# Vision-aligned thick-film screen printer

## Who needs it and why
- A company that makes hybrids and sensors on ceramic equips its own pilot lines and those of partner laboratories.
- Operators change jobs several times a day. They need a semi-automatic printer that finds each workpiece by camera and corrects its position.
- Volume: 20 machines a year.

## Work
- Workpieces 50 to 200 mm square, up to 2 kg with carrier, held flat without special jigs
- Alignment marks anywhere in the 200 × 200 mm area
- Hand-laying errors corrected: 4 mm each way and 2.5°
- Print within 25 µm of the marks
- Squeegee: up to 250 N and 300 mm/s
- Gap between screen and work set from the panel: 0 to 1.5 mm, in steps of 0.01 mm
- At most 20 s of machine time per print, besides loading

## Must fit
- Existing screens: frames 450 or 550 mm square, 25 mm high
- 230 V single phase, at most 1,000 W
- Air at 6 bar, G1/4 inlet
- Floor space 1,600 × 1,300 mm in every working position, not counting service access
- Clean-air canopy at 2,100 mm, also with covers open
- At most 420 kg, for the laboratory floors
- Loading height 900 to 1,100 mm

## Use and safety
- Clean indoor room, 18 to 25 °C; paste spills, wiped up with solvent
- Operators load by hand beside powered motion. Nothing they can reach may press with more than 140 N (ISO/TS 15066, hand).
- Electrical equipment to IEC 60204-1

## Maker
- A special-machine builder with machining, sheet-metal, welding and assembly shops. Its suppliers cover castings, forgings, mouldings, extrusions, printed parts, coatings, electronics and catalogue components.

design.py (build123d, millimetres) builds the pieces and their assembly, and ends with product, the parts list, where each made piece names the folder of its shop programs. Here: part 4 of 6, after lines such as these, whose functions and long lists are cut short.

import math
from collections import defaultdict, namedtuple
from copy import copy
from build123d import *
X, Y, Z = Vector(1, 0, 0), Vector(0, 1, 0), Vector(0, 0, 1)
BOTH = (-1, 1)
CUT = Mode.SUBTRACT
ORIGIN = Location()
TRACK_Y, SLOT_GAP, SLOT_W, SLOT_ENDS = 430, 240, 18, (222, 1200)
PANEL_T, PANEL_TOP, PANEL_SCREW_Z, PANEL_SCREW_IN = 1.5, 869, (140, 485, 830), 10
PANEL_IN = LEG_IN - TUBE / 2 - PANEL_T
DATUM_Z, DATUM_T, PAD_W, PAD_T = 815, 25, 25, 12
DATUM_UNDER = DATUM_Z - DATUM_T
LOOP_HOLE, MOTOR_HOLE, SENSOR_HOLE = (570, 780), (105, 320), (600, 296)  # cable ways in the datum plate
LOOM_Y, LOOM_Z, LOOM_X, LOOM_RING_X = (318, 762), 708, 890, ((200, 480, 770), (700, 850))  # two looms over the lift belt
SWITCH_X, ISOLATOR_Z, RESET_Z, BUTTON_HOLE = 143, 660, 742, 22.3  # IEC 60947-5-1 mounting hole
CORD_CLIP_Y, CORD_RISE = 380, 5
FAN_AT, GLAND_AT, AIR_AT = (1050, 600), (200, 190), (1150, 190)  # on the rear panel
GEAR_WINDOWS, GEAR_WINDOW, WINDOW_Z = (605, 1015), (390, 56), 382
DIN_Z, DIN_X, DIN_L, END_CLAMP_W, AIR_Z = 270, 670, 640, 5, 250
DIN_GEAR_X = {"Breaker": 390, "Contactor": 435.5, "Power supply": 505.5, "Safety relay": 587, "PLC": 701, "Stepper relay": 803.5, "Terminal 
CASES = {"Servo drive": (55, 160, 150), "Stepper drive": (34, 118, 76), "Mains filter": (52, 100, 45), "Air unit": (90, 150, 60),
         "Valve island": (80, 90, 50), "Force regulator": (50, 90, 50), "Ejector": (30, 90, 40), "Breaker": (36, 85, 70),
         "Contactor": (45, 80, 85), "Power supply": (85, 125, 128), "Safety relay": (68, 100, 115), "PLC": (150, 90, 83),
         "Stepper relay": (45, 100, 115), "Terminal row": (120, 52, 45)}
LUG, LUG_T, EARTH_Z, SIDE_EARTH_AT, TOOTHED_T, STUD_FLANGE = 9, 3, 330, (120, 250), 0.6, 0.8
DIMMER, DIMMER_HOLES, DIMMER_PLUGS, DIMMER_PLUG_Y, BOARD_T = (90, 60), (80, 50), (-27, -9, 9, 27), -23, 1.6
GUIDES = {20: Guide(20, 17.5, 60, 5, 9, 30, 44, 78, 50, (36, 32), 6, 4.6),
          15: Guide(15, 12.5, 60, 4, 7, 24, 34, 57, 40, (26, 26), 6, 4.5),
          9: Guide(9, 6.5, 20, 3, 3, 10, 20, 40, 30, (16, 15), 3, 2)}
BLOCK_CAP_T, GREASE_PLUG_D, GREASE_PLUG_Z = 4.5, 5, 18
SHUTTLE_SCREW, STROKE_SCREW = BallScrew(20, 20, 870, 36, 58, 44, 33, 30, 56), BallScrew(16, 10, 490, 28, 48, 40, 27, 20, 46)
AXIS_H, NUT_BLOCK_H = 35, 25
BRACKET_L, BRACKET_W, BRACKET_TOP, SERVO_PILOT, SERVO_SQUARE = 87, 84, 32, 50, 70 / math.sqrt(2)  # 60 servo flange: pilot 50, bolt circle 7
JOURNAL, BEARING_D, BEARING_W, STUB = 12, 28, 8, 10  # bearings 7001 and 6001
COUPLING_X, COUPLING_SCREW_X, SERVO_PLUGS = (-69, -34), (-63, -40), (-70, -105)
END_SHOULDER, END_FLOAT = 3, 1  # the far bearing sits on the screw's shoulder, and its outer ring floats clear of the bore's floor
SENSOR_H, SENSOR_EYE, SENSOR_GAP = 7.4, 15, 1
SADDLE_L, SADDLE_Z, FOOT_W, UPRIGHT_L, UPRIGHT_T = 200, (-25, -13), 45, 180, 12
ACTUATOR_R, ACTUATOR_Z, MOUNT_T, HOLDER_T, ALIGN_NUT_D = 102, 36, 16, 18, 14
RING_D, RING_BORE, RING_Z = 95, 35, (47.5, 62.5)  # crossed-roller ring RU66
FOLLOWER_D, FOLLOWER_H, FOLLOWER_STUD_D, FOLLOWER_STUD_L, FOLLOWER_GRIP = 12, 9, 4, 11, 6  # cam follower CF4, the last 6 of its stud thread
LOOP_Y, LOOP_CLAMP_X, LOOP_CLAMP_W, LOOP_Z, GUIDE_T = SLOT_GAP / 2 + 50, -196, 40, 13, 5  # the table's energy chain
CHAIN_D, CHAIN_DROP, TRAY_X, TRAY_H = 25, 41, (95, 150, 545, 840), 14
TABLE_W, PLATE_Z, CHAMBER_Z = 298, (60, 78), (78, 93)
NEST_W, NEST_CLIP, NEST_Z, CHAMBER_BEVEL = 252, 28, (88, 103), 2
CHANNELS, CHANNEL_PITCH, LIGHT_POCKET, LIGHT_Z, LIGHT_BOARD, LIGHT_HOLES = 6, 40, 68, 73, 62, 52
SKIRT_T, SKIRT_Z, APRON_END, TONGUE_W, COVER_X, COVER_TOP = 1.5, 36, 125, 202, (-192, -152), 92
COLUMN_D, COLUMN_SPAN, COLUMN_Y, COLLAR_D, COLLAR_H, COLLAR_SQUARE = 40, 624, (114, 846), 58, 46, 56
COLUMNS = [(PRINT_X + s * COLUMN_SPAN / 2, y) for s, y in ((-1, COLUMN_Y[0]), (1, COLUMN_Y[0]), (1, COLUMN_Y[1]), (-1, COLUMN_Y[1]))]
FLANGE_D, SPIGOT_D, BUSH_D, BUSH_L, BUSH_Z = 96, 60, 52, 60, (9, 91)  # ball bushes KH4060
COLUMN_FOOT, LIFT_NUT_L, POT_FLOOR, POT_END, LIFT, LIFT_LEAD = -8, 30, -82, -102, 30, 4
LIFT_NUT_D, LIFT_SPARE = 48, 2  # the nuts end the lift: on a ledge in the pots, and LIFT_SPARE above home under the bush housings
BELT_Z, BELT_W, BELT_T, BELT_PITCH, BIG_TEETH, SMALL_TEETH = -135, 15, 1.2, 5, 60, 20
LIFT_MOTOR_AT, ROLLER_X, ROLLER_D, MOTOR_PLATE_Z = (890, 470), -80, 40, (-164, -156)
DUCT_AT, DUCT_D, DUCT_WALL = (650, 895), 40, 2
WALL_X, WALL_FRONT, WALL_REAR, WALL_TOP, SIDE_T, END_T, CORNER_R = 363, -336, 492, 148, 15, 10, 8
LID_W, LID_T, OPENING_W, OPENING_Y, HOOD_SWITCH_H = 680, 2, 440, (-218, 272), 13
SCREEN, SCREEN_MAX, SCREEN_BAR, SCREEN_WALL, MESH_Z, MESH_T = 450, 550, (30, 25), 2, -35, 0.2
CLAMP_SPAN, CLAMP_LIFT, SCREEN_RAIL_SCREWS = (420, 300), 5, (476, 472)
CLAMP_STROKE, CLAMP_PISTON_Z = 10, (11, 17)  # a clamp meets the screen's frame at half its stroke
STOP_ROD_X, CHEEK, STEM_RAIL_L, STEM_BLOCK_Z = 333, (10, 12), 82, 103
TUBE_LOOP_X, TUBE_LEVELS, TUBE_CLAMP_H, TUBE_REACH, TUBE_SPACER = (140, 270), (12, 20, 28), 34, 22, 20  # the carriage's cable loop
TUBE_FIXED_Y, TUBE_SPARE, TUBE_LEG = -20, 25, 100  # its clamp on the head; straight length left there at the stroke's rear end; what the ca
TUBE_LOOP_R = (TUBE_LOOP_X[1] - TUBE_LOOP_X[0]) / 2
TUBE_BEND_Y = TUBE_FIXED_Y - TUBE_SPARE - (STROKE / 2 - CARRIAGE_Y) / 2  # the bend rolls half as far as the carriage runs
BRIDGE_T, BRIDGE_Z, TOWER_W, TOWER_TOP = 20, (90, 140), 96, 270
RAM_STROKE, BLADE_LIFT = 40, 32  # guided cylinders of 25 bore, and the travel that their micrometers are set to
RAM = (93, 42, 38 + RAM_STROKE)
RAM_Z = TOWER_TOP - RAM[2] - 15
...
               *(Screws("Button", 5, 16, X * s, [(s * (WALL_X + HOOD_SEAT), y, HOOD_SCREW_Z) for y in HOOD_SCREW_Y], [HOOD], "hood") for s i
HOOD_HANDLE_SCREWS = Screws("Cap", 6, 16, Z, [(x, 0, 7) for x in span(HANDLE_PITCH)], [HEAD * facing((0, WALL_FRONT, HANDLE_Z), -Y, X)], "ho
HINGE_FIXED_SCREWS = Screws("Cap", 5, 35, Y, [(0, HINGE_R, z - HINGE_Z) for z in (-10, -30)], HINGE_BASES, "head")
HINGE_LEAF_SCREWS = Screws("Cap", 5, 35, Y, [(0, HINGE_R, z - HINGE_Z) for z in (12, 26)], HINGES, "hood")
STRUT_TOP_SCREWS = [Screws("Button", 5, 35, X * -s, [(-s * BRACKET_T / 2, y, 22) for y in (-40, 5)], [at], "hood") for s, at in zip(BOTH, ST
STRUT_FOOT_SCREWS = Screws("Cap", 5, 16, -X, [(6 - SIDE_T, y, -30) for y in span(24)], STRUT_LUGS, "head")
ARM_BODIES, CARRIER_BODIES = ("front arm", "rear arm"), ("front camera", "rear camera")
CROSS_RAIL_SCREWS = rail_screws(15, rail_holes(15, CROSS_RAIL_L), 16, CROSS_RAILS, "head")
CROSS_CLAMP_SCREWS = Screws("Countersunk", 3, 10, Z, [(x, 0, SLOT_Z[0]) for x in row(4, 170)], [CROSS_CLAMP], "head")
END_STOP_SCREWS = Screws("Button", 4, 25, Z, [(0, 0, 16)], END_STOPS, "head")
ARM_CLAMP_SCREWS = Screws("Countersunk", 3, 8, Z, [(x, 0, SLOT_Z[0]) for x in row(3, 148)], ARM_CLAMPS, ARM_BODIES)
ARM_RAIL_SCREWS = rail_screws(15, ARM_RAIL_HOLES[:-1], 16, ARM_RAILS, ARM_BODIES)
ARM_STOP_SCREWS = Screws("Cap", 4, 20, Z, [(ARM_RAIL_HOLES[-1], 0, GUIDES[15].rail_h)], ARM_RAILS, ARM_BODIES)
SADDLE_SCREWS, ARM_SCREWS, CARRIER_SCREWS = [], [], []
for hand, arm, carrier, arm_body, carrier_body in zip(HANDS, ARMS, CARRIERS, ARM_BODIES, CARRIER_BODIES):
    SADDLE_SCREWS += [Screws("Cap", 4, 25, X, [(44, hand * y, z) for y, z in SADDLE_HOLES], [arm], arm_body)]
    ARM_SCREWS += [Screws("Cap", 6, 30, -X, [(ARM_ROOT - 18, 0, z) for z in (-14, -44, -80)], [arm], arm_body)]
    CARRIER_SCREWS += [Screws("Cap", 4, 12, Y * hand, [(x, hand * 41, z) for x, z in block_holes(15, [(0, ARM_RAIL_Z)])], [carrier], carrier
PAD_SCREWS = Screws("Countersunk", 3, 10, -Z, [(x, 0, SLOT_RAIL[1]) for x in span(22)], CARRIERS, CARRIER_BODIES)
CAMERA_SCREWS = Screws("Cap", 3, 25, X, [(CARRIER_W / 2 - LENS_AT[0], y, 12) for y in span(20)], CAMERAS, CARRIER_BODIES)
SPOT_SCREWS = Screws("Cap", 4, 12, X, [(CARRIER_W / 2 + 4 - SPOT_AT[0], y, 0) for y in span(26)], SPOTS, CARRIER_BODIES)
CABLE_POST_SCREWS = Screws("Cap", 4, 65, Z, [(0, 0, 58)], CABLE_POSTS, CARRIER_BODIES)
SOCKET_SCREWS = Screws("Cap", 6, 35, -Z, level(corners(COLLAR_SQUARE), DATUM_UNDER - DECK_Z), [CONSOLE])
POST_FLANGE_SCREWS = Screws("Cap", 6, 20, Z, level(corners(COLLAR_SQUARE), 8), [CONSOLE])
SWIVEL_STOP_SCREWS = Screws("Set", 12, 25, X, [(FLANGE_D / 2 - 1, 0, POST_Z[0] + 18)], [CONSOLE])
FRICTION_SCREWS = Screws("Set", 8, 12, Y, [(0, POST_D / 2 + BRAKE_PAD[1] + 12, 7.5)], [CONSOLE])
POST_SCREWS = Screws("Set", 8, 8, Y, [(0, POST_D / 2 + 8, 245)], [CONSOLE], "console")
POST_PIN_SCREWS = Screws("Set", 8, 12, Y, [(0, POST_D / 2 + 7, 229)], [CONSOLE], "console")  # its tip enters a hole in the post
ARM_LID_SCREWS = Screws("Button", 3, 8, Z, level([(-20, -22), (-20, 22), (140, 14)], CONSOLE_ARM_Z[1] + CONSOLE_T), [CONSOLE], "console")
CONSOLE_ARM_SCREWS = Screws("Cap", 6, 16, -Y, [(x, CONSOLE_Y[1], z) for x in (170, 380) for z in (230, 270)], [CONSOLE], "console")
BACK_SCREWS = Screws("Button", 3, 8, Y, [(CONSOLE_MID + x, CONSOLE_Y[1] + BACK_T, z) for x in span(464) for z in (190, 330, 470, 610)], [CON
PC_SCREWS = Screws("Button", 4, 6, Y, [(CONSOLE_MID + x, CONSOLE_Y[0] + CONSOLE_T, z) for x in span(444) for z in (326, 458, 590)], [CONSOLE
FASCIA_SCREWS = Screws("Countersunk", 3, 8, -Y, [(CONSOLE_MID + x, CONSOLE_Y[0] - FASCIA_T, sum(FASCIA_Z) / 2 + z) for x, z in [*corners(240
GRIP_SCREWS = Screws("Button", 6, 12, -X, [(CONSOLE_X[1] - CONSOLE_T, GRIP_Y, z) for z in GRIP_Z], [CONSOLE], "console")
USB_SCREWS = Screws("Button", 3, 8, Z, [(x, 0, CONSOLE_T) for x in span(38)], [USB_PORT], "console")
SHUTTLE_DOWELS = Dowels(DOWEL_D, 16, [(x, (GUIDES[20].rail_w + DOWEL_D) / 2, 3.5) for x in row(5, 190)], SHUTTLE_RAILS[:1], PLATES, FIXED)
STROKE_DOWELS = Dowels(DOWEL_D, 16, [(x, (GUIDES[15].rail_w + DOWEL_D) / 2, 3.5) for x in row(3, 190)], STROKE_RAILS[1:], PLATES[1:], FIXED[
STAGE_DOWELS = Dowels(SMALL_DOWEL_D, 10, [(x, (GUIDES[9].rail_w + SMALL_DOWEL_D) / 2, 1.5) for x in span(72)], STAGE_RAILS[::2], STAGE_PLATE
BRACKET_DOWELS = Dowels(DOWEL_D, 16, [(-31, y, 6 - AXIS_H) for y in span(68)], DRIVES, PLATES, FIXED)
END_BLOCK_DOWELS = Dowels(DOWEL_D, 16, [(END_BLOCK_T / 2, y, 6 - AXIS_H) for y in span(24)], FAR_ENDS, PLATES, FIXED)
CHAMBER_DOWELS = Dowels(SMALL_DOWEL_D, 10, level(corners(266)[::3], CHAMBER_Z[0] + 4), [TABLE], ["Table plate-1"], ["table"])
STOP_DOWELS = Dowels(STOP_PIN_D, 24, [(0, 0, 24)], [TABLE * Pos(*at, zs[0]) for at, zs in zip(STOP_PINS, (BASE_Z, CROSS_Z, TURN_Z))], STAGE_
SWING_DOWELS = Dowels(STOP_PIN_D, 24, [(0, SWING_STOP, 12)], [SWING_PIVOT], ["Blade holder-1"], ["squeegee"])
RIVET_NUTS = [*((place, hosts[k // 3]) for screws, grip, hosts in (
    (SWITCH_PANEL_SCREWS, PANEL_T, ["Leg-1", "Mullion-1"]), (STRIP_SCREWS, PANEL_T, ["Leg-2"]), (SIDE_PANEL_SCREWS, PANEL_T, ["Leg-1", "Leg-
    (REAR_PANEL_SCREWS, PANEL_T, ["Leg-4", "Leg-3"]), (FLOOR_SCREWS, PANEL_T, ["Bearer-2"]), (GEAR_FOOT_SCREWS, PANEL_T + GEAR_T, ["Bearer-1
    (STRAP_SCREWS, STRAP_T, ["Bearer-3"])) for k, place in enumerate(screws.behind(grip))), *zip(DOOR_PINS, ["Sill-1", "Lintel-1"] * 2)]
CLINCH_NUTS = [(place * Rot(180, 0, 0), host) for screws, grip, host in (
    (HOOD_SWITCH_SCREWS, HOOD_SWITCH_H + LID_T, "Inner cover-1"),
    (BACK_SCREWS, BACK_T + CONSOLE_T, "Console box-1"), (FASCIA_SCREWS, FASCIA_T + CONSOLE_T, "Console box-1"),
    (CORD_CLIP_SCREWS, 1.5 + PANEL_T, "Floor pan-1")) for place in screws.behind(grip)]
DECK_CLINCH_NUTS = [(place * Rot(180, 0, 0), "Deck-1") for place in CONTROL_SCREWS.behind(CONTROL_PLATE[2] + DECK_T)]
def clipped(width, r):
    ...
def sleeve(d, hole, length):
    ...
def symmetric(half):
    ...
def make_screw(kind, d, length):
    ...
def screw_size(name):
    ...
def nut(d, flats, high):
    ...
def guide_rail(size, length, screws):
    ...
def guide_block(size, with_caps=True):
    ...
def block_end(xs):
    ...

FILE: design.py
def make_fork_rail():
    return guide_rail(9, 55, FORK_RAIL_SCREWS)


def make_stem_rail():
    return guide_rail(9, STEM_RAIL_L, STEM_RAIL_SCREWS)


def make_shuttle_block():
    return guide_block(20)


def make_guide_block():
    return guide_block(15, with_caps=False)


def make_block_cap():
    return block_end((GUIDES[15].steel / 2, GUIDES[15].steel / 2 + BLOCK_CAP_T))


def make_block_seal():
    end = GUIDES[15].long / 2
    with BuildPart() as p:
        add(block_end((GUIDES[15].steel / 2 + BLOCK_CAP_T, end)))
        bore(GREASE_PLUG_D, X, (end, end - 3), (0, GREASE_PLUG_Z))
    return p.part


def make_grease_plug():
    end = GUIDES[15].long / 2
    with BuildPart() as p:
        rod(GREASE_PLUG_D, X, (end - 3, end - 0.1))
        hexagon(2, X, (end - 1.5, end), CUT)
    return p.part


def make_stage_block():
    return guide_block(9)


def ball_screw(screw):
    with BuildPart() as p:
        rod(screw.d, X, (10, screw.length - 4))
        rod(16, X, (0, screw.length + END_SHOULDER))
        rod(JOURNAL, X, (-30, screw.length + 4 + BEARING_W))
        rod(JOURNAL + 0.008, X, (screw.length + END_SHOULDER, screw.length + 4 + BEARING_W))  # k5
        rod(STUB, X, (-48, -30))
        block((-48, -33), STUB, (4, STUB), mode=CUT)
    return p.part


def ball_nut(k):
    screw = (SHUTTLE_SCREW, STROKE_SCREW)[k]
    face = screw.block_t / 2
    with BuildPart() as p:
        rod(screw.flange_d, X, (face, face + 10))
        block((face, face + 10), screw.flange_d, screw.flats, mode=Mode.INTERSECT)
        rod(screw.nut_d - 0.04, X, (face - 40, face))
        bore(screw.d + 0.1, X, 100)
        NUT_SCREWS[k].clearance()
    return p.part


def make_shuttle_screw():
    return ball_screw(SHUTTLE_SCREW)


def make_stroke_screw():
    return ball_screw(STROKE_SCREW)


def make_shuttle_nut():
    return ball_nut(0)


def make_stroke_nut():
    return ball_nut(1)


def make_inner_ring():
    return sleeve(17.1, JOURNAL, BEARING_W)


def make_outer_ring():
    return sleeve(BEARING_D, 17.2, BEARING_W)


def make_lock_nut():
    with BuildPart() as p:
        rod(16.5, Z, (0, 7))
        hexagon(17, Z, (7, 12))
        bore(JOURNAL, Z, (0, 12))
    return p.part


def make_coupling():
    with BuildPart() as p:
        rod(30, X, COUPLING_X)
        bore(14, X, (COUPLING_X[0], -54))
        bore(STUB, X, COUPLING_X)
        MOTOR_HUB_SCREWS.tapped()
        SCREW_HUB_SCREWS.tapped()
    return p.part


def make_servo_motor():
    face = -BRACKET_L
    with BuildPart() as p:
        block((face - 7, face), 60, 60, 4, X)
        prism(X, (face - 92, face - 7), [(y * a, z * b) for a, b in ((1, 1), (-1, 1), (-1, -1), (1, -1)) for y, z in ((30, 11), (11, 30))[::a * b]])
        rod(54, X, (face - 120, face - 92))
        rod(SERVO_PILOT - 0.04, X, (face, face + 3))
        for x in SERVO_PLUGS:
            block((face + x - 9, face + x + 9), 18, (20, 42), 2)
        bore(14.1, X, (face + 3, face - 80))
        SERVO_SCREWS.clearance()
    return p.part


def make_servo_shaft():
    with BuildPart() as p:
        rod(14, X, (-BRACKET_L - 79.9, -BRACKET_L + 30))
        block((-BRACKET_L + 12, 0), 14, (6, 14), mode=CUT)
    return p.part


def stepper_case(size, along, limits, clip):
    a, b = size / 2, size / 2 - clip
    prism(along, limits, [(a, -b), (a, b), (b, a), (-b, a), (-a, b), (-a, -b), (-b, -a), (b, -a)])


def make_align_stepper():
    with BuildPart() as p:
        stepper_case(42, X, (-40, 0), 4)
        rod(22, X, (0, 2))
        bore(8.1, X, (2, -34))
        STEPPER_SCREWS.tapped(past=1)
    return p.part


def make_align_screw():
    with BuildPart() as p:
        rod(8, X, (-33.9, MOTOR_FACE + 18))
    return p.part

def make_align_nut():
    face = MOTOR_FACE - HOLDER_T / 2
    with BuildPart() as p:
        rod(27, X, (face - 4, face))
        block((face - 4, face), 18, 27, mode=Mode.INTERSECT)
        rod(ALIGN_NUT_D - 0.04, X, (face, face + 12))
        bore(8.1, X, (face - 4, face + 12))
        BALL_NUT_SCREWS.clearance()
    return p.part


def make_ring_bearing_outer():
    with BuildPart() as p:
        rod(RING_D - 0.01, Z, RING_Z)
        bore(66.1, Z, RING_Z)
        OUTER_RING_SCREWS.clearance(sunk=6)
    return p.part


def make_ring_bearing_inner():
    with BuildPart() as p:
        rod(66, Z, RING_Z)
        bore(RING_BORE, Z, RING_Z)
        INNER_RING_SCREWS.tapped(past=10)
    return p.part


def make_cam_follower():
    with BuildPart() as p:
        rod(FOLLOWER_D, Z, (-FOLLOWER_H, -1))
        rod(8.5, Z, (-1, 0))
        rod(FOLLOWER_STUD_D, Z, (0, FOLLOWER_STUD_L))
        hexagon(2.5, Z, (-FOLLOWER_H, 2 - FOLLOWER_H), CUT)
    return p.part


def make_ball_bush():
    return sleeve(BUSH_D + 0.012, COLUMN_D + 0.06, BUSH_L)  # a light press; shoulder, spacer and wiper keep it in place


def make_wiper():
    with BuildPart() as p:
        turned((COLUMN_D + 3, 0), (BUSH_D + 0.09, 0), (BUSH_D + 0.09, 5), (COLUMN_D + 3, 8), (COLUMN_D + 0.06, 8), (COLUMN_D + 0.06, 6))
    return p.part


def make_lift_screw():
    shoulder, end = POT_END + 2 * BEARING_W, BELT_Z - 10
    with BuildPart() as p:
        turned((0, end), (STUB, end), (STUB, POT_END - 13), (JOURNAL, POT_END - 13), (JOURNAL, shoulder), (16, shoulder), (16, POT_FLOOR + 2),
               (20, POT_FLOOR + 2), (20, 9), (18, 10), (0, 10))
        block((4, STUB), STUB, (end, POT_END - 14), mode=CUT)
    return p.part


def make_lift_nut():
    zs = (COLUMN_FOOT - LIFT_NUT_L, COLUMN_FOOT)
    with BuildPart() as p:
        rod(LIFT_NUT_D, Z, zs)
        bore(20.1, Z, zs)
        LIFT_NUT_SCREWS.clearance()
    return p.part


def tip_circle(teeth):
    return teeth * BELT_PITCH / math.pi - BELT_T


def pulley(teeth, shaft, hub_d, hub_z, screws):
    d, zs = tip_circle(teeth), (BELT_Z - 8.5, BELT_Z + 8.5)
    with BuildPart() as p:
        rod(d, Z, zs)
        bore(3, Z, zs, *ring(d - 1, teeth))
        for z in (zs[0] - 1.5, zs[1]):
            rod(d + 6, Z, (z, z + 1.5))
        rod(hub_d, Z, (BELT_Z, BELT_Z + hub_z))
        bore(shaft, Z, (BELT_Z - 20, BELT_Z + 20))
        screws.tapped()
    return p.part


def make_lift_pulley():
    return pulley(BIG_TEETH, STUB, 29, 19.5, PULLEY_SCREWS)


def make_motor_pulley():
    return pulley(SMALL_TEETH, 8, 24, -19.5, PINION_SCREWS)


def make_lift_belt():
    big, small, (x, y) = tip_circle(BIG_TEETH) / 2, tip_circle(SMALL_TEETH) / 2, LIFT_MOTOR_AT
    wheels = [(COLUMNS[0], big), (COLUMNS[1], big), ((x + ROLLER_X, y), -ROLLER_D / 2 - BELT_T), ((x, y), small), (COLUMNS[2], big), (COLUMNS[3], big)]
    centres, radii = [Vector(at) for at, _ in wheels], [r for _, r in wheels]
    spans = [centres[k] - centres[k - 1] for k in range(6)]
    normals = [s.normalized().rotate(Axis.Z, -math.degrees(math.acos((radii[k - 1] - radii[k]) / s.length))) for k, s in enumerate(spans)]
    with BuildPart() as p:
        with BuildSketch():
            for grow, mode in ((BELT_T, Mode.ADD), (0, CUT)):
                with BuildLine():
                    for k, (centre, normal) in enumerate(zip(centres, normals)):
                        straight = Line(centres[k - 1] + normal * (radii[k - 1] + grow), centre + normal * (radii[k] + grow))
                        TangentArc(straight @ 1, centre + normals[(k + 1) % 6] * (radii[k] + grow), tangent=straight % 1)
                make_face(mode=mode)
        extrude(amount=BELT_W / 2, both=True)
    return p.part


def make_lift_stepper():
    face = MOTOR_PLATE_Z[0]
    with BuildPart() as p:
        block(57, 57, (face - 5, face), 4)
        stepper_case(57, Z, (face - 112, face - 5), 16)
        rod(38.1, Z, (face, face + 1.6))
        bore(8.1, Z, (face + 2, face - 100))
        LIFT_MOTOR_SCREWS.clearance()
    return p.part


def make_lift_stepper_shaft():
    with BuildPart() as p:
        rod(8, Z, (MOTOR_PLATE_Z[0] - 99.9, BELT_Z + 6))
        block((3.5, 8), 8, (MOTOR_PLATE_Z[1], BELT_Z + 6), mode=CUT)
    return p.part


def make_roller_stud():
    seat = MOTOR_PLATE_Z[1]
    with BuildPart() as p:
        turned((0, seat - 20), (10, seat - 20), (10, seat), (22, seat), (22, BELT_Z - 11.1), (15, BELT_Z - 11.1), (15, BELT_Z + 11.1),
               (22, BELT_Z + 11.1), (22, BELT_Z + 14), (0, BELT_Z + 14))
    return p.part


def make_tension_roller():
    return sleeve(ROLLER_D, 15.08, 22)


# ---------------------------------------------------------------- bought: air

def make_blade_cylinder():
    low = TOWER_TOP - RAM[2]
    with BuildPart() as p:
        block(RAM[0], (BRIDGE_T / 2, BRIDGE_T / 2 + RAM[1]), (low, TOWER_TOP), 2)
        bore(16.08, Z, (low, TOWER_TOP - 8), (-32, RAM_Y), (32, RAM_Y))
        bore(12.1, Z, (low, TOWER_TOP - 8), (0, RAM_Y))
        bore(5, Z, (TOWER_TOP, TOWER_TOP - 6), GAUGE_AT)
        RAM_SCREWS.clearance(sunk=10)
        for screws in VALVE_COVER_SCREWS:
            screws.tapped(past=1.5)
    return p.part


def make_blade_ram():
    with BuildPart() as p:
        block(RAM[0] - 2, (RAM_Y - 19, RAM_Y + 19), (RAM_Z, RAM_Z + 10), 2)
        rod(16, Z, (RAM_Z + 10, TOWER_TOP - 8), (-32, RAM_Y), (32, RAM_Y))
        rod(12, Z, (RAM_Z + 10, TOWER_TOP - 8), (0, RAM_Y))
        RAM_CAP_SCREWS.tapped(past=1.5)
    return p.part


def make_clamp_cylinder():
    with BuildPart() as p:
        block(40, 40, (0, 32), 3)
        bore(12.06, Z, (0, 6))
        bore(25, Z, (CLAMP_PISTON_Z[0] + CLAMP_LIFT - CLAMP_STROKE, CLAMP_PISTON_Z[1] + CLAMP_LIFT))
        CLAMP_SCREWS.clearance(sunk=5)
    return p.part


def make_clamp_piston():
    with BuildPart() as p:
        rod(12, Z, (MESH_Z + MESH_T + SCREEN_BAR[1], CLAMP_PISTON_Z[0]))
        rod(24.94, Z, CLAMP_PISTON_Z)
    return p.part


def make_blade_valves():
    y = VALVE_COVER_Y[1] - SKIRT_T
    with BuildPart() as p:
        block(44, (y - 14, y), (195, 245), 1, Y)
        for x in span(20):
            block((x - 9, x + 9), (y - 22, y - 14), (193, 250), 1, Y)  # pilot check plate
            block((x - 8, x + 8), (y - 44, y - 22), (190, 256), 1, Y)
        BLADE_VALVE_SCREWS.tapped()
    return p.part


def make_gauge():
    with BuildPart() as p:
        rod(5, Z, (-4, 0))
        hexagon(10, Z, (0, 6))
        rod(34, Y, 18, (0, 21))
        bore(30, Y, (9, 8), (0, 21))
    return p.part


def make_micrometer():
    tip = BRIDGE_Z[1] + BLADE_LIFT
    with BuildPart() as p:
        turned((0, tip), (6.35, tip), (6.35, EAR_Z[0]), (9.97, EAR_Z[0]), (9.97, EAR_Z[1]), (13, EAR_Z[1]), (13, 215), (18, 219), (18, 262), (16, 262), (16, 277, 1), (0, 277))
    return p.part


def make_vacuum_elbow():
    with BuildPart() as p:
        rod(8, Z, (0, 6))
        rod(12, Z, (-15, 0))
        rod(10, X, (-18, 0), (0, -9))
        bore(5, Z, (6, -9))
        bore(6, X, (-18, 3), (0, -9))
    return p.part


def make_nest_plate():  # sucks all over its face; the fine pores keep 0.4 bar in the chamber when it is bare, which holds a 50 square with 50 N
    with BuildPart() as p:
        prism(Z, NEST_Z, clipped(NEST_W, 4))
    return p.part


def make_mesh():
    with BuildPart() as p:
        block(SCREEN - 2, SCREEN - 2, (0, MESH_T))
    return p.part


# ---------------------------------------------------------------- bought: electrics and optics

def terminals(width):
    return row(int(width // 5.5), 5.5)


def case(name, base=0):
    """A unit of control gear, its back on the plate, with a terminal ledge at its top and its bottom."""
    w, h, d = CASES[name]
    prism(X, w, [(-h / 2, base), (h / 2, base), (h / 2, d - 10), (h / 2 - 12, d - 10), (h / 2 - 12, d), (12 - h / 2, d), (12 - h / 2, d - 10), (-h / 2, d - 10)])
    bore(3.6, Z, (d - 10, d - 13), *[(x, y) for x in terminals(w) for y in span(h - 12)])


def make_plate_unit(name):
    w, h, _ = CASES[name]
    with BuildPart() as p:
        case(name)
        block(w, h + 2 * LUG + 12, (0, LUG_T), 3)
        GEAR_SCREWS[name].clearance()
    return p.part


def make_air_unit():
    w, h, d = CASES["Air unit"]
    with BuildPart() as p:
        block(30, h + 2 * LUG + 12, (0, LUG_T), 3)
        block(w, 44, (LUG_T, d - 10), 4)
        rod(36, Y, (-h / 2, 0), (20, 28))
        rod(30, Y, (0, h / 2 - 10), (20, 28))
        block((-38, -10), (0, 55), (12, 42), 2, Y)
        rod(38, Z, (d - 10, d), (20, 0))
        GEAR_SCREWS["Air unit"].clearance()
    return p.part


def make_din_unit(name):  # clips on an EN 60715 top-hat rail of 35 x 7.5
    w = CASES[name][0]
    with BuildPart() as p:
        case(name, base=4)
        block(w, 35.1, (6.5, 7.5), mode=CUT)
        block(w, 33.8, (0, 7.5), mode=CUT)
    return p.part


def make_end_clamp():  # its spring jaws bite the lips of the rail
    with BuildPart() as p:
        block(END_CLAMP_W, 48, (4, 42), 3, X)
        block(END_CLAMP_W, 34.94, (6.5, 7.5), mode=CUT)
        block(END_CLAMP_W, 33.8, (0, 7.5), mode=CUT)
    return p.part


def make_din_rail():
    half = [(13.5, 0), (13.5, 6.5), (17.5, 6.5), (17.5, 7.5), (12.5, 7.5), (12.5, 1)]
    with BuildPart() as p:
        prism(X, DIN_L, symmetric(half))
        DIN_SCREWS.clearance()
    return p.part


def make_toothed_washer():
    return sleeve(10, 5.3, TOOTHED_T)


def make_earth_nut():
    return nut(5, 8, 4.7)


def make_earth_lug():
    with BuildPart() as p:
        block(10, (-5, 10), (0, 1), 4)
        block(5, (8, 16), (0, 5))
        bore(5.3, Z, (0, 1))
    return p.part


def make_mains_plug():  # CEE 7/7
    with BuildPart() as p:
        turned((0, 0), (12, 0), (16, 20), (37, 34, 3), (37, 58, 1), (0, 58))
        rod(4.8, Z, (58, 77), (-9.5, 0), (9.5, 0))
    return p.part


def make_standoff():
    return sleeve(4.2, 3, 10)


def make_fan():
    zs = (-PANEL_T - 25, -PANEL_T)
    with BuildPart() as p:
        block(120, 120, zs, 6)
        bore(114, Z, zs)
        rod(44, Z, (zs[0], zs[1] - 2))
        block(116, 5, (zs[0], zs[0] + 3))
        block(5, 116, (zs[0], zs[0] + 3))
        with Locations((0, 0, sum(zs) / 2)), PolarLocations(36, 7):
            Box(36, 22, 1.5, rotation=(35, 0, 0))
        FAN_SCREWS.tapped()
    return p.part


def make_sensor():
    with BuildPart() as p:
        block((-4, 19), 8, (0, 3))
        block((4, 19), 8, (0, SENSOR_H - 0.2))
        rod(7, Z, (0, SENSOR_H), (SENSOR_EYE, 0))
        SENSOR_SCREWS.clearance()
    return p.part


def make_hood_switch():
    with BuildPart() as p:
        block((-7, 19), 36, (0, HOOD_SWITCH_H), 2)
        HOOD_SWITCH_SCREWS.clearance()
    return p.part


def make_hood_key():
    with BuildPart() as p:
        block(36, HOOD_SWITCH_H, (0, 7), 2)
        HOOD_KEY_SCREWS.clearance(sunk=4)
    return p.part


def barrel():
    """The M22 barrel of a panel device, and the grooved stub that its contacts clip on."""
    turned((0, 0), (22, 0), (22, -BARREL_L), (19, -BARREL_L), (19, -BARREL_L - 2), (20, -BARREL_L - 2), (18, -BARREL_L - 5), (0, -BARREL_L - 5))


def contacts(w, h, deep):
    with BuildPart() as p:
        block(w, h, (-BARREL_L - deep, -BARREL_L), 2)
        bore(19, Z, (-BARREL_L, -BARREL_L - 2))
        bore(20.1, Z, (-BARREL_L - 2, -BARREL_L - 5))
    return p.part


def make_contact_block():
    return contacts(*CONTACT_BLOCK)


def make_jog_contact_block():  # a contact for each of the lever's four ways
    return contacts(JOG_BLOCK_W, *CONTACT_BLOCK[1:])


def make_isolator_body():
    return contacts(*ISOLATOR_BODY)


def make_isolator():
    with BuildPart() as p:
        barrel()
        block(66, 66, (0, 9), 6)
        rod(56, Z, (9, 16))
        block(54, (33, 58), (0, 5), 3)
        block(46, (38, 54), (4, 5), 1, mode=CUT)  # legend window
        rod(10, Z, (9, 13), (25, 25))  # padlock slide
    return p.part


def make_isolator_knob():
    with BuildPart() as p:
        turned((0, 16), (50, 16), (48, 24, 2), (0, 24))
        block(14, 58, (20, 40), 6)
    return p.part


def make_button_body():
    with BuildPart() as p:
        barrel()
        block(30, (-15, 42), (0, 2), 4)
        block(25, (19, 38), (1.4, 2), 1, mode=CUT)  # legend window
        turned((0, 2), (30, 2), (30, 10, 1.5), (23.2, 10), (23.2, 6), (0, 6))
    return p.part


def make_button_cap():
    with BuildPart() as p:
        turned((0, 6), (23, 6), (23, 11.5, 1), (0, 11.5))
    return p.part


def make_jog_base():
    with BuildPart() as p:
        barrel()
        turned((0, 0), (24, 0), (23, 4, 1), (10, 6), (0, 6))
    return p.part


def make_jog_lever():
    with BuildPart() as p:
        turned((0, 6), (7, 6), (3, 10), (5, 29, 2), (0, 29))
    return p.part


def make_selector():
    with BuildPart() as p:
        barrel()
        turned((0, 0), (37, 0), (37, 3), (31, 4), (30, 9, 1.5), (0, 9))
    return p.part


def make_selector_knob():
    with BuildPart() as p:
        rod(24, Z, (9, 13))
        block(26, 7, (11, 24), 2.5)
    return p.part


def make_stop_button():
    with BuildPart() as p:
        barrel()
        turned((0, 0), (30, 0), (30, 14), (40, 17), (40, 32, 7), (0, 34))
    return p.part


def make_stop_disc():
    return sleeve(62, BUTTON_HOLE, 1)


def make_beacon():  # its lamp is in the dome, so the barrel ends well above the panel PC
    with BuildPart() as p:
        turned((0, -BARREL_L), (22, -BARREL_L), (22, 0), (30, 0), (29, 7, 2), (5, 17, 3), (0, 17))
    return p.part


def make_panel_pc():
    y, mid = CONSOLE_Y[0], sum(BEZEL_Z) / 2
    with BuildPart() as p:
        block(BEZEL_W, (y - BEZEL_T, y), BEZEL_Z, 3, Y)
        block(PC_BODY[0], (y, y + PC_BODY[2]), tuple(mid + z for z in span(PC_BODY[1])), 3, Y)
        block(DISPLAY[0] + 4, (y - BEZEL_T, y), tuple(DISPLAY_Z + z for z in span(DISPLAY[1] + 4)), mode=CUT)
        slot(12, Y, (y - BEZEL_T, y - BEZEL_T + 1), (-10, BEZEL_Z[0] + 14), (10, BEZEL_Z[0] + 14))
        PC_SCREWS.on(CONSOLE * Pos(CONSOLE_MID, 0, 0)).tapped(past=0.7)
    return p.part


def make_touch_screen():
    with BuildPart() as p:
        block(DISPLAY[0], (CONSOLE_Y[0] - 3, CONSOLE_Y[0]), tuple(DISPLAY_Z + z for z in span(DISPLAY[1])))
    return p.part


def make_usb_port():
    with BuildPart() as p:
        block(48, 24, (-22, 0), 2)
        bore(12.5, Y, (-12, -9), (-12, -12), (12, -12))
        USB_SCREWS.tapped()
    return p.part


def make_camera():
    with BuildPart() as p:
        block(40, 36, (2, CAMERA_TOP), 2)
        rod(34, Z, (-20, 2))
        bore(25.4, Z, (-20, -14))  # C-mount, 1-32 UN
        block((6, 18), 6, (CAMERA_TOP - 7, CAMERA_TOP), mode=CUT)  # USB socket
        bore(2, Z, (CAMERA_TOP, CAMERA_TOP - 4), PLUG_SCREW_AT)
        CAMERA_SCREWS.tapped(past=1)
    return p.part


def make_lens():
    with BuildPart() as p:
        turned((0, -16), (25.4, -16), (25.4, -20), (30, -20), (30, -42), (33, -42), (33, -56), (30, -56), (30, -66), (33, -66), (33, -86), (27, -86), (27, -83), (0, -83))
    return p.part


def make_usb_plug():
    with BuildPart() as p:
        block((6, 18), 6.03, (CAMERA_TOP - 7, CAMERA_TOP))  # gripped by the springs of the socket
        block((1, 19), 9, (CAMERA_TOP, PLUG_TOP), 3)
        bore(2.2, Z, (CAMERA_TOP, PLUG_TOP), PLUG_SCREW_AT)
    return p.part


def make_plug_screw():
    with BuildPart() as p:
        turned((0, CAMERA_TOP - 3), (2, CAMERA_TOP - 3), (2, PLUG_TOP), (4, PLUG_TOP), (4, PLUG_TOP + 7), (0, PLUG_TOP + 7))
    return p.part


def make_spot_lamp():
    foot, cap = CARRIER_W / 2 - SPOT_AT[0], make_spot_lamp_cap()
    with BuildPart() as p:
        block((foot, foot + 4), 35, 16, 2, X)
        block((foot, -4), 12, 14, 2, X)
        tilt = Rot(0, SPOT_TILT, 0)
        with Locations(tilt):
            Cylinder(9, 24)
        with Locations(tilt * Pos(0, 0, 8)):
            Cylinder(7, 64)
        add(tilt * cap, mode=CUT)
        rod(5, Z, (0, 16), (foot + 15, 0))
        rod(10, Z, (16, 25), (foot + 15, 0))
        rod(5.5, Z, (20, 25), *[(foot + 15 + x, y) for x, y in ring(12, 5)])  # star knob
        SPOT_SCREWS.clearance()
    return p.part


def make_spot_lamp_cap():
    with BuildPart() as p:
        turned((0, 35), (11, 35), (11, 37), (10, 37), (10, 40), (15, 40), (15, 43), (6, 45), (6, 49), (0, 49))
    return p.part


# ---------------------------------------------------------------- cables and air tubes

DARK, GREY, ORANGE, VIOLET, RED = "black rubber", "#9a9c9e plastic", "#e0731d plastic", "#6a4a8a plastic", "#b3231e plastic"
EARTH, AIR = "green-yellow plastic", "#2f7fd0 plastic"
BEND = 4  # bend radius, in diameters


def cable(d, finish, *runs):
    """Each run is a body and the corners that the cable is laid through on it; between runs it hangs free."""
    through = []
    for body, *points in runs:
        points = [Vector(p) for p in points]
        points = [points[0], *(b for a, b, c in zip(points, points[1:], points[2:]) if (b - a).get_angle(c - b) > 1), points[-1]]
        legs = [b - a for a, b in zip(points, points[1:])]
        ways = [leg.normalized() for leg in legs]
        cuts = [0, *(BEND * d * math.tan(math.radians(a.get_angle(b)) / 2) for a, b in zip(ways, ways[1:])), 0]
        room = [min(1, (leg.length - 1) / (a + b + 0.01)) for leg, a, b in zip(legs, cuts, cuts[1:])]
        cuts = [0, *(cut * min(a, b) for cut, a, b in zip(cuts[1:], room, room[1:])), 0]
        for k, way in enumerate(ways):
            through += [[body, points[k] + way * cuts[k], way], [body, points[k + 1] - way * cuts[k + 1], way]]
    return {"d": d, "finish": finish, "through": through}


def on(frame, *points):
    return [spot(frame, *p) for p in points]


TAKEN = defaultdict(int)


def terminal(unit):
    """The next free terminal of a unit of control gear, on its side toward the cable windows."""
    name, _, number = unit.partition("-")
    TAKEN[unit] += 1
    if name == "Dimmer board":
        return spot(DIMMER_PLACE, DIMMER_PLUGS[TAKEN[unit] - 1], DIMMER_PLUG_Y, BOARD_T)
    (w, h, d), side = CASES[name], 1 if name in DIN_GEAR_X or name == "Valve island" else -1
    place = GEAR[name][int(number or 1) - 1] if name in GEAR else on_gear_plate(DIN_GEAR_X[name], DIN_Z)
    return spot(place, terminals(w)[TAKEN[unit] - 1], side * (h / 2 - 6), d - 10)


def lane():
    TAKEN["lane"] += 1
    return WINDOW_Z + 6 * (TAKEN["lane"] % 5 - 2.5)


def from_front(d, points, unit):
    """Carries a run on from its last corner, along the front of the control gear, to a unit."""
    last, end, z = Vector(points[-1]), terminal(unit), lane()
    y = min(last.Y, end.Y - 6 * d)
    return ("cabinet", *points[:-1], (last.X, y, last.Z), *([(last.X, y, z), (end.X, y, z)] if abs(last.X - end.X) > 7 * d else []), (end.X, y, end.Z), end)


def from_behind(d, points, unit):
    """Carries a run on from its last corner, down inside the cabinet and through a cable window, to a unit."""
    last, end, z = Vector(points[-1]), terminal(unit), lane()
    return ("cabinet", *points, *([(last.X, last.Y, z)] if abs(last.X - end.X) > 7 * d else []), (end.X, last.Y, z), (end.X, end.Y - 5 * d, z), end - Y * 5 * d, end)


def link(d, finish, *units):
    """Leads from each unit of control gear to the next."""
    starts = [terminal(unit) for unit in units[:-1]]
    return [cable(d, finish, from_front(d, [start, start - Y * 6 * d], unit)) for start, unit in zip(starts, units[1:])]


def loom(k):
    """The next free lane of the front or the rear loom, by its end, where it has crossed the lift belt and drops outside it."""
    layer, place = divmod(TAKEN[f"loom {k}"], 6)
    TAKEN[f"loom {k}"] += 1
    return LOOM_X + 8 * layer, LOOM_Y[k] + row(6, 7.5)[place], LOOM_Z + 8 * layer


def from_above(d, points, k, unit):
    """Carries a run on from its last corner, down through the datum plate and along loom k, to a unit."""
    (x, y, _), (end, lane_y, z) = points[-1], loom(k)
    return from_behind(d, [*points, (x, y, z), (x + 60, lane_y, z), (end, lane_y, z)], unit)


def table_lead(d, finish, moving, points, x, k, unit):
    """From the stage down the rear deck slot at x, then through place k of the energy chain."""
    (hx, hy), z, rise, (u, v) = LOOP_HOLE, points[-1][2], SLOT_GAP / 2, [*ring(11, 7), (0, 0)][k]
    towed, fixed = SADDLE_Z[1] - CHAIN_DROP - LOOP_Z + v, DATUM_Z + PANEL_T + LOOP_Z + v
    down = on(TABLE, *points, *([(x, rise, z)] if points[-1][1] != rise else []), (x, rise, -30), (x, LOOP_Y + u, towed), (LOOP_CLAMP_X - 16, LOOP_Y + u, towed))
    return cable(d, finish, *([(moving[0], *on(TABLE, *moving[1:]))] if moving else []), ("shuttle", *down),
                 from_above(d, [(hx - 56, hy - u, fixed), (hx + v, hy - u, fixed)], 1, unit))


def head_lead(d, finish, moving, points, k, unit):
    """From the last corner in the head down lane k of the cable duct, with a slack bend below it for the lift."""
    x, y, _ = Vector(DUCT_AT) + Vector((ring(29, 6) + corners(9) + ring(29, 1, 90))[k])
    duct = [(x, y, z) for z in (points[-1].Z, DATUM_UNDER - 10)]
    end, lane_y, z = loom(1)
    return cable(d, finish, *moving, ("head", *points, *duct), from_behind(d, [(x, lane_y + 5 * d, z), (x, lane_y, z), (end, lane_y, z)], unit))


def console_run(points, k):
    """From the console through its arm and down lane k of the post."""
    level, side = row(3, 6)[k // 2], span(6)[k % 2]
    (x, z), y = CONSOLE_PORT, points[-1][1]
    return ("console", *on(CONSOLE, *points, (x + side, y, z + level), (x + side, 13 + side, z + level), (-level, 13 + side, z + level), (-level, 13 + side, POST_Z[1] - 30)))


def console_lead(d, finish, points, k, unit, moving=()):
    run = console_run(points, k)
    return cable(d, finish, *moving, run, from_behind(d, [(run[-1].X, run[-1].Y - 13, z) for z in (DATUM_Z + 30, 600)], unit))


def pc_socket(x, k):
    return [(x, -70 - 3 * k, sum(BEZEL_Z) / 2 - PC_BODY[1] / 2), (x, -70 - 3 * k, CONSOLE_PORT[1] + row(3, 6)[k // 2])]


def carrier_runs(k, start, beside):
    """Up through a carrier's cable holder, over, down in a slack bight, across the rear arm, and round into the console's back."""
    foot, reach = Vector(CABLE_POST_AT[0], HANDS[k] * (LENS_AT[1] + beside)), Vector(LEAD_REACH[k])
    arch = [foot + reach * t + Z * z for t, z in (((0, 112), (0.52, 112), (1, 56), (1, 0)), ((0, 108), (1, 108), (1, 0)))[k]]
    out, (x, z), u, v = 24 + 6 * k, CAMERA_PORT, span(5)[1 - k], beside - 2.5
    return [(CARRIER_BODIES[k], *start, *on(CARRIERS[k], *arch)),
            ("rear arm", *on(ARMS[1], (out, -45 - beside, -10), (out, -45 - beside, 28 + beside), (out, 40, 28 + beside))),
            [(-12 - u, -30, z + v), (-12 - u, 45 + u, z + v), (x + u, 45 + u, z + v), (x + u, -28 + u, z + v)]]


def camera_leads(k):
    *moving, inside = carrier_runs(k, on(CAMERAS[k], (12, 0, PLUG_TOP)), 0)
    camera = cable(4.5, DARK, *moving, ("console", *on(CONSOLE, *inside, (inside[-1][0], CONSOLE_Y[0] + PC_BODY[2], inside[-1][2]))))
    lamp = on(SPOTS[k] * Rot(0, SPOT_TILT, 0), (0, 0, 49), (0, 0, 72))
    *moving, inside = carrier_runs(k, [*lamp, spot(CARRIERS[k], CABLE_POST_AT[0], HANDS[k] * (LENS_AT[1] + LEAD_PITCH), PLUG_TOP + 3)], LEAD_PITCH)
    behind_pc = [(200 + 8 * k, inside[-1][1], z) for z in (inside[-1][2], CONSOLE_PORT[1] + 6)]
    return [camera, console_lead(4, GREY, inside + behind_pc, 4 + k, "Dimmer board", moving)]


def carriage_lead(d, finish, port, drop, k, unit):
    """From the blade valves under the bridge, then by the carriage's rolling loop: three lines bonded to a band that stands on its edge."""
    (x, y, _), (near, far), z = port, TUBE_LOOP_X, BRIDGE_Z[0] - TUBE_LEVELS[drop]
    towed = ("carriage", *on(CARRIAGE, port, (x, y, z), (near, y, z), (near, -TUBE_LEG, z)))
    crown = ("head", *on(HEAD, *[(near + TUBE_LOOP_R + s, TUBE_BEND_Y - TUBE_LOOP_R, z) for s in BOTH]))
    return head_lead(d, finish, [towed, crown], on(HEAD, (far, TUBE_BEND_Y, z), (far, 380, z)), k, unit)


def tail(k):
    """Where its lead leaves a sensor."""
    return on(SENSORS[k], (-4, 0, 2), (-24, 0, 2))


SERVO_DRIVES, STEPPER_DRIVES = ["Servo drive-1", "Servo drive-2"], [f"Stepper drive-{n}" for n in (1, 2, 3, 4)]
CONTACTS_Y, CONTACTS_END = PANEL_IN + 35, BARREL_L + CONTACT_BLOCK[2]
SERVO_LEADS = list(zip((7, 6), (ORANGE, VIOLET), (x - BRACKET_L for x in SERVO_PLUGS)))
CABLES = [
    cable(8, DARK, ("cabinet", PLUG.position, (GLAND_AT[0], *tuple(PLUG.position)[1:]), (GLAND_AT[0], PLUG.position.Y, GLAND_AT[1]),
                    spot(on_rear_panel(*GLAND_AT), 0, 0, 10)),
          from_behind(8, [*on(on_rear_panel(*GLAND_AT), (0, 0, -10), (0, 0, -115)), *on(CORD_CLIP, (0, 380, CORD_RISE), (0, -45, CORD_RISE))], "Terminal row")),
    *(cable(7, DARK, from_front(7, [(x, CONTACTS_Y, ISOLATOR_Z - ISOLATOR_BODY[1] / 2), (x, CONTACTS_Y, 200), (x, 110, 200)], unit))  # slack, so that the panel can be set down
      for x, unit in ((SWITCH_X - 10, "Terminal row"), (SWITCH_X + 10, "Breaker"))),
    *link(6, DARK, "Breaker", "Mains filter", "Contactor", *SERVO_DRIVES), *link(6, DARK, "Mains filter", "Power supply"),
    *link(7, RED, "Power supply", "Terminal row"), *link(5, RED, "Terminal row", "PLC"), *link(4, GREY, "Safety relay", "Stepper relay"),
    *link(5, RED, "Terminal row", "Stepper relay", *STEPPER_DRIVES[:3]), *link(5, RED, "Terminal row", "Stepper relay", STEPPER_DRIVES[3]),
    *link(4, RED, "Terminal row", "Safety relay", "Contactor"), *link(4, RED, "Terminal row", "Dimmer board"),
    *(lead for unit in (*SERVO_DRIVES, *STEPPER_DRIVES, "Valve island", "Force regulator", "Ejector") for lead in link(4, GREY, "PLC", unit)),
    cable(4, GREY, from_front(4, on(GEAR["Air unit"][0], (-24, 40, 42), (-24, 40, 140)), "Safety relay")),
    cable(3, EARTH, from_front(3, on(EARTH_POINTS[0], (0, 16, 3), (0, 50, 3), (0, 50, 55), (0, -170, 55), (0, -170, 100)), "Terminal row")),
    cable(3, EARTH, from_front(3, on(EARTH_POINTS[1], (0, 16, 2.5), (0, 110, 2.5), (0, 110, 70)), "Terminal row")),
    *(cable(3, EARTH, (door, *on(at, (0, 16, 3), (0, 45, 3), (0, 45, 35))), from_front(3, on(at, (0, -60, 75)), "Terminal row")) for door, at in zip(DOOR_BODIES, EARTH_POINTS[2:])),
    cable(3, EARTH, from_behind(3, on(EARTH_POINTS[4], (0, 16, 3), (0, 260, 3), (0, 260, 80)), "Terminal row")),
    *(cable(3, EARTH, from_behind(3, on(at, (0, 16, 3), (0, 90, 3), (0, 90, 80)), "Terminal row")) for at in EARTH_POINTS[5:7]),
    cable(3, EARTH, from_above(3, on(EARTH_POINTS[7], (0, 16, 3), (0, 55, 3)), 0, "Terminal row")),
    head_lead(3, EARTH, [], on(EARTH_POINTS[8], (0, 16, 3), (0, 32, 3), (-14, 65, 18)), 10, "Terminal row"),
    *(lead for unit in ("PLC", *SERVO_DRIVES) for lead in link(4, GREY, "Safety relay", unit)),
    cable(4, GREY, from_front(4, [(SWITCH_X + CONTACT_BLOCK[0] / 2, CONTACTS_Y, RESET_Z), (230, CONTACTS_Y, RESET_Z), (230, CONTACTS_Y, 200), (230, 90, 200)], "Safety relay")),

    *(cable(4, GREY, from_front(4, on(BUTTONS[name][0], (0, 0, -CONTACTS_END), (0, 0, -250), (0, -30, -350)), "PLC")) for name in ("Jog lever", "Selector")),
    cable(4, GREY, from_behind(4, on(BUTTONS["Start button"][0], (0, 0, -CONTACTS_END), (0, 0, -80), (-55, 0, -80)), "Safety relay")),
    cable(4, DARK, from_behind(4, on(on_rear_panel(*FAN_AT), (-40, 60, -14)), "Terminal row")),
    cable(3, DARK, from_above(3, [*on(SENSORS[0], (-4, 0, 2), (-20, 0, 2), (-20, 26, 2)), (SENSOR_HOLE[0] + 2, SENSOR_HOLE[1] - 2, DATUM_Z + 6)], 0, "PLC")),
    cable(3, DARK, from_above(3, [*on(SENSORS[1], (-4, 0, 2), (-20, 0, 2), (-20, -26, 2)), (SENSOR_HOLE[0] - 2, SENSOR_HOLE[1] + 2, DATUM_Z + 6)], 0, "PLC")),
    *(cable(3, DARK, from_above(3, [*tail(k), (LOOP_HOLE[0] + x, LOOP_HOLE[1] + 14, tail(k)[1].Z)], 1, "PLC")) for k, x in ((2, 0), (8, 6))),
    cable(6, GREY, from_behind(6, on(LIFT_MOTOR, (0, -28.5, -265), (0, -70, -265)), "Stepper drive-4")),
    *(cable(d, finish, from_above(d, [spot(DRIVES[0], x, -9, 33), (MOTOR_HOLE[0] + dx, MOTOR_HOLE[1], DATUM_Z + AXIS_H + 33)], 0, "Servo drive-1"))
      for (d, finish, x), dx in zip(SERVO_LEADS, (10, -10))),

    table_lead(4.5, GREY, ("x stage", (-MOTOR_FACE - 40, -102, 36), (-156, -102, 36), (-156, -70, 42)), [(-156, 70, 30)], -156, 0, "Stepper drive-1"),
    table_lead(4.5, GREY, ("x stage", (-123, 112, 48), (-128, 112, 48)), [(-169, 120, 6)], -169, 3, "Stepper drive-2"),
    table_lead(4.5, GREY, ("y stage", (108, 81, 24), (108, 74, 24)), [(70, 28, 17), (-134, 28, 17)], -134, 5, "Stepper drive-3"),
    table_lead(3, DARK, (), [(78, 4, 17), (78, 20, 17), (-139, 20, 17)], -139, 1, "PLC"),
    table_lead(3, DARK, ("x stage", (-2, -63, 35), (-2, -22, 35), (-10, -8, 26)), [(-45, 12, 17), (-143, 12, 17)], -143, 2, "PLC"),
    table_lead(3, GREY, ("table", (0, 0, LIGHT_Z), (0, 0, PLATE_Z[0])), [(-30, 0, 17), (-147, 0, 17)], -147, 4, "Dimmer board"),
    table_lead(3, DARK, ("y stage", (9, -62, 53), (100, -62, 53), (100, -45, 40)), [(70, -18, 17), (-151, -18, 17)], -151, 6, "PLC"),
    table_lead(6, AIR, ("table", (-90, 20, 69), (-162, 20, 69), (-162, 50, 55)), [(-162, 120, 10)], -162, 7, "Ejector"),
    # Closed energy chain, 25 across, radius 90, 650 long; drawn round and without its links
    cable(CHAIN_D, DARK, ("shuttle", *on(LOOP_CLAMPS[0], (-6, 0, LOOP_Z), (-16, 0, LOOP_Z))), ("cabinet", *on(LOOP_CLAMPS[1], (-16, 0, LOOP_Z), (-6, 0, LOOP_Z)))),

    *(head_lead(d, finish, [], on(DRIVES[1], (x, 0, 42), (x, 0, 72), (x, 470, 72))[:3 - k], 6 + k, "Servo drive-2") for k, (d, finish, x) in enumerate(SERVO_LEADS)),
    head_lead(3, DARK, [], [*tail(3), *on(HEAD, (-301, -110, 32), (-301, 236, 32), (120, 236, 32), (200, 420, 48))], 0, "PLC"),
    head_lead(3, DARK, [], [*tail(4), *on(HEAD, (-270, 231, 32), (125, 231, 32), (205, 420, 52))], 1, "PLC"),
    head_lead(3, DARK, [], [*on(HOOD_SWITCH, (-7, 0, 11), (-22, 0, 11), (-22, 0, 33 - WALL_TOP)), *on(HEAD, (344.5, -245, 33), (344.5, 300, 33), (265, 435, 50))], 2, "Safety relay"),
    carriage_lead(4, GREY, (0, 91, 195), 2, 3, "PLC"), carriage_lead(6, AIR, (-10, 73, 190), 1, 8, "Force regulator"), carriage_lead(6, AIR, (10, 73, 190), 0, 9, "Valve island"),
    *(head_lead(4, AIR, [], [*on(CLAMPS[n], (20 * s, 0, 16), (45 * s, 0, 16), (45 * s, 40, z)), *on(HEAD, (-165 * s, 250, z), (222, 390, z + 10))], k, "Valve island")
      for n, s, z, k in ((1, 1, 40, 4), (3, -1, 45, 5))),
    *(cable(4, AIR, ("head", spot(CLAMPS[n], 0, 20, 16), spot(CLAMPS[n + 1], 0, -20, 16))) for n in (0, 2)),
    *(cable(4, AIR, ("carriage", *on(CARRIAGE, (x, 73, 256), (x, 73, TOWER_TOP + 18), (x, y, TOWER_TOP + 18), (x, y, TOWER_TOP))))
      for x, y in ((-14, -RAM_Y), (-6, -RAM_Y), (6, RAM_Y), (14, RAM_Y))),
    *camera_leads(0), *camera_leads(1),

    console_lead(4, GREY, [(STOP_AT[0], CONSOLE_Y[0] + CONTACTS_END - 4, STOP_AT[1]), (STOP_AT[0], -40, STOP_AT[1])], 0, "Safety relay"),
    console_lead(4, GREY, [(*BEACON_AT, CONSOLE_Z[1] - BARREL_L), (*BEACON_AT, CONSOLE_PORT[1] - 6)], 1, "PLC"),
    console_lead(5, RED, pc_socket(260, 2), 2, "Terminal row"), console_lead(5, VIOLET, pc_socket(240, 3), 3, "PLC"),
    cable(5, DARK, ("console", USB_PORT.position, spot(USB_PORT, 0, 0, sum(BEZEL_Z) / 2 - PC_BODY[1] / 2 - CONSOLE_Z[0]))),

    cable(8, AIR, ("cabinet", *on(on_rear_panel(*AIR_AT), (0, 0, -20), (0, 0, -120)), *on(GEAR["Air unit"][0], (100, 0, -120), (100, 0, 28), (45, 0, 28)))),
    cable(8, AIR, ("cabinet", spot(GEAR["Air unit"][0], -45, 0, 28), spot(GEAR["Valve island"][0], 40, 0, 28))),
    *link(6, AIR, "Valve island", "Ejector"), *link(6, AIR, "Valve island", "Force regulator"),
]


# ---------------------------------------------------------------- assembly

def copies(piece, places, offset=ORIGIN):
    return [place * offset * piece for place in places]


def fitted(name):
    return copies(make_screw(*screw_size(name)), FITTED[name])


def of(name, *numbers):
    return [f"{name}-{n}" for n in numbers]


def first(name, count):
    return of(name, *range(1, count + 1))


def each(n, *names):
    return [f"{name}-{n}" for name in names]


def blocks(*numbers):
    return [c for n in numbers for c in (f"Guide block-{n}", *(c for end in (2 * n - 1, 2 * n) for c in each(end, "Block cap", "Block seal", "Grease plug")))]


def aside(name, base, steps):
    """A group that is built on the bench, after the groups that go into it."""
    return [*(s for s in steps if "group" in s), {"group": name, "steps": [{"put": [base] if isinstance(base, str) else base}, *(s for s in steps if "put" in s)]}]


def group(name, base, steps, way, travel=200):
    return [*aside(name, base, steps), put("@" + name, way, travel)]


def made(material, finish, *names):
    return {name: {"folder": name.lower().replace(" ", "_"), "material": material, "finish": finish} for name in names}


def bought(what, finish, grams, threads=(), **more):
    return {"bought": what, "finish": finish, "grams": grams, **({"threads": list(threads)} if threads else {}), **more}


def thread(d, start, end, pitch=None, male=True, along=Z, at=Vector()):
    return [{"male": male, "d": d, "pitch": pitch or PITCH[d], "from": at + along * start, "to": at + along * end}]


def tapped_holes(part, *sizes):
    """The holes of those diameters in a bought unit, as threads."""
    found = []
    for face in part.faces().filter_by(GeomType.CYLINDER):
        wall, point = face.geom_adaptor(), face.position_at(0.5, 0.5)
        wall = wall.BasisSurface() if hasattr(wall, "BasisSurface") else wall
        d, axis = round(2 * wall.Radius(), 3), Axis(wall.Axis())
        if d in sizes and face.normal_at(point).dot(point - axis.position) < 0:
            reach = [(Vector(v) - axis.position).dot(axis.direction) for v in face.vertices()]
            found.append({"male": False, "d": d, "pitch": PITCH[d], "from": axis.position + axis.direction * min(reach), "to": axis.position + axis.direction * max(reach)})
    return found


def joint(name, kind, on, moves, at, axis, limits=None, **more):
    return {"name": name, "type": kind, "on": on, "moves": moves, "at": at, "axis": axis, **({"range": limits} if limits else {}), **more}


def drive(name, by, rated, peak, speed):
    return {"joint": name, "by": by, "rated": rated, "peak": peak, "speed": speed}


def stop(name, at, *between):
    return {"joint": name, "at": at, "between": between}


def screw_drive_steps(k, axis):
    """Builds a servo, its bracket and its ball screw on the bench, and bolts them down. The far bearing is pressed on after the nut, with the screw's stub on the anvil."""
    n, out = k + 1, heading(DRIVES[k], X)
    spindle = group(axis + " spindle", f"{axis} screw-1", [
        put(f"{axis} nut-1", out, 400), put(each(n, "End inner ring", "End outer ring"), out, 30),
        put(f"{axis} nut block-1", -out, 800), *NUT_SCREWS[k].steps()], out, 70)
    return [*group(axis + " drive", f"Drive bracket-{n}", [
        *(put(each(b, "Thrust inner ring", "Thrust outer ring"), out, 40) for b in (2 * n, 2 * n - 1)),
        put(f"Bearing cap-{n}", out, 20), *CAP_SCREWS.steps(k), *spindle,
        {"put": [f"Lock nut-{n}"], "path": [out * -34, Z * 60]}, {"put": [f"Coupling-{n}"], "from": -out, "travel": 70},
        put(each(n, "Servo motor", "Servo shaft"), -out, 50), *SERVO_SCREWS.steps(k), *MOTOR_HUB_SCREWS.steps(k), *SCREW_HUB_SCREWS.steps(k),
        put(f"End block-{n}", out, 40)], Z, 150),
        *BRACKET_SCREWS.steps(k), *END_BLOCK_SCREWS.steps(k)]


def actuator_steps(k, holder, fixing):
    """Builds a stepper with its mount and its nut holder, and screws it to the edge of its plate."""
    n, out = k + 1, heading(ACTUATORS[k], X)
    return [*group(f"actuator {n}", each(n, "Align stepper", "Align screw"), [
        put(f"Stepper mount-{n}", out), *STEPPER_SCREWS.steps(k), put(f"Align nut-{n}", out, 50), put(holder, out, 50), *BALL_NUT_SCREWS.steps(k)], Z, 80), *fixing]


def camera_arm_steps(k, side):
    """Builds an arm with its rails and its camera carrier, and screws it to its two blocks."""
    n, inward = k + 1, Y * HANDS[k]
    return [*aside(side + " carrier", f"{side} carrier-1", [put(f"Clamp pad-{n}", -Z, 70), *PAD_SCREWS.steps(k)]),
            *group(side + " arm", f"{side} arm-1", [
                put(f"{side} arm saddle-1", -X, 30), *ARM_SCREWS[k].steps(), put(f"Arm clamp rail-{n}", Z, 30), *ARM_CLAMP_SCREWS.steps(k),
                put(f"Arm rail-{n}", inward, 40), *ARM_RAIL_SCREWS.steps(k), put(blocks(8 + n), X, 300), *ARM_STOP_SCREWS.steps(k), put(f"Slot nut-{2 + n}", X, 300),
                put(f"@{side} carrier", Z, 80), *CARRIER_SCREWS[k].steps(), put(f"Camera lever-{n}", Z, 40),
                put(f"Camera-{n}", Z, 70), *CAMERA_SCREWS.steps(k), put(f"Lens-{n}", -Z, 100), put(f"USB plug-{n}", Z, 50), put(f"Plug screw-{n}", Z, 40),
                put(each(n, "Spot lamp", "Spot lamp cap"), X, 30), *SPOT_SCREWS.steps(k),
                put(f"Cable post-{n}", Z, 60), put(f"Cable holder-{n}", Z, 30), *CABLE_POST_SCREWS.steps(k)], X, 400),
            *SADDLE_SCREWS[k].steps(), put(f"Arm lever-{n}", X, 70), {"put": [f"Holder tie-{n}"], "in_place": "tied"}]


def nut_steps(name, nuts, *hosts, then=lambda place: ()):
    """Sets the rivet or clinch nuts of the copies named, or all of them."""
    return [{"put": [f"{name}-{n}"], "path": [heading(place, Z) * 15, *then(place)]} for n, (place, host) in enumerate(nuts, 1) if host in hosts or not hosts]


def earth_steps(n):
    """An earth point: a stud with its washer, lug and nut, or washer and lug under a screw."""
    out, k = heading(EARTH_POINTS[n - 1], Z), n - 1 - len(EARTH_STUDS)
    parts = each(n, "Toothed washer", "Earth lug")
    return [put(part, out, 30) for part in (f"Earth stud-{n}", *parts, f"Earth nut-{n}")] if k < 0 else [*(put(part, out, 30) for part in parts), *EARTH_SCREWS.steps(k)]


def lock_steps(n):
    return [put(each(n, "Lock body", "Lock spindle"), -Y, 60), put(f"Lock ring-{n}", Y, 60)]


def button_steps(name, parts):
    out = heading(BUTTONS[name][0], Z)
    steps = [put(parts, out, 60), {"put": [f"Ring nut-{list(BUTTONS).index(name) + 1}"], "path": [out * -25, X * -30]}]
    return [*steps, put(CONTACTS[name], -out, 30)] if name in CONTACTS else steps


if __name__ == "__main__":
    BUTTON = {name: place for name, (place, _) in BUTTONS.items()}
    THRUST_RINGS = [cap * Pos(0, 0, -n * BEARING_W) for cap in CAPS for n in (1, 2)]
    END_RINGS = [end * facing((END_SHOULDER, 0, 0), X) for end in FAR_ENDS]

    HINGE_PINS = [hinge * facing((-s * HINGE_LEAF_T / 2, 0, 0), X * -s) for s, hinge in zip(BOTH, HINGES)]
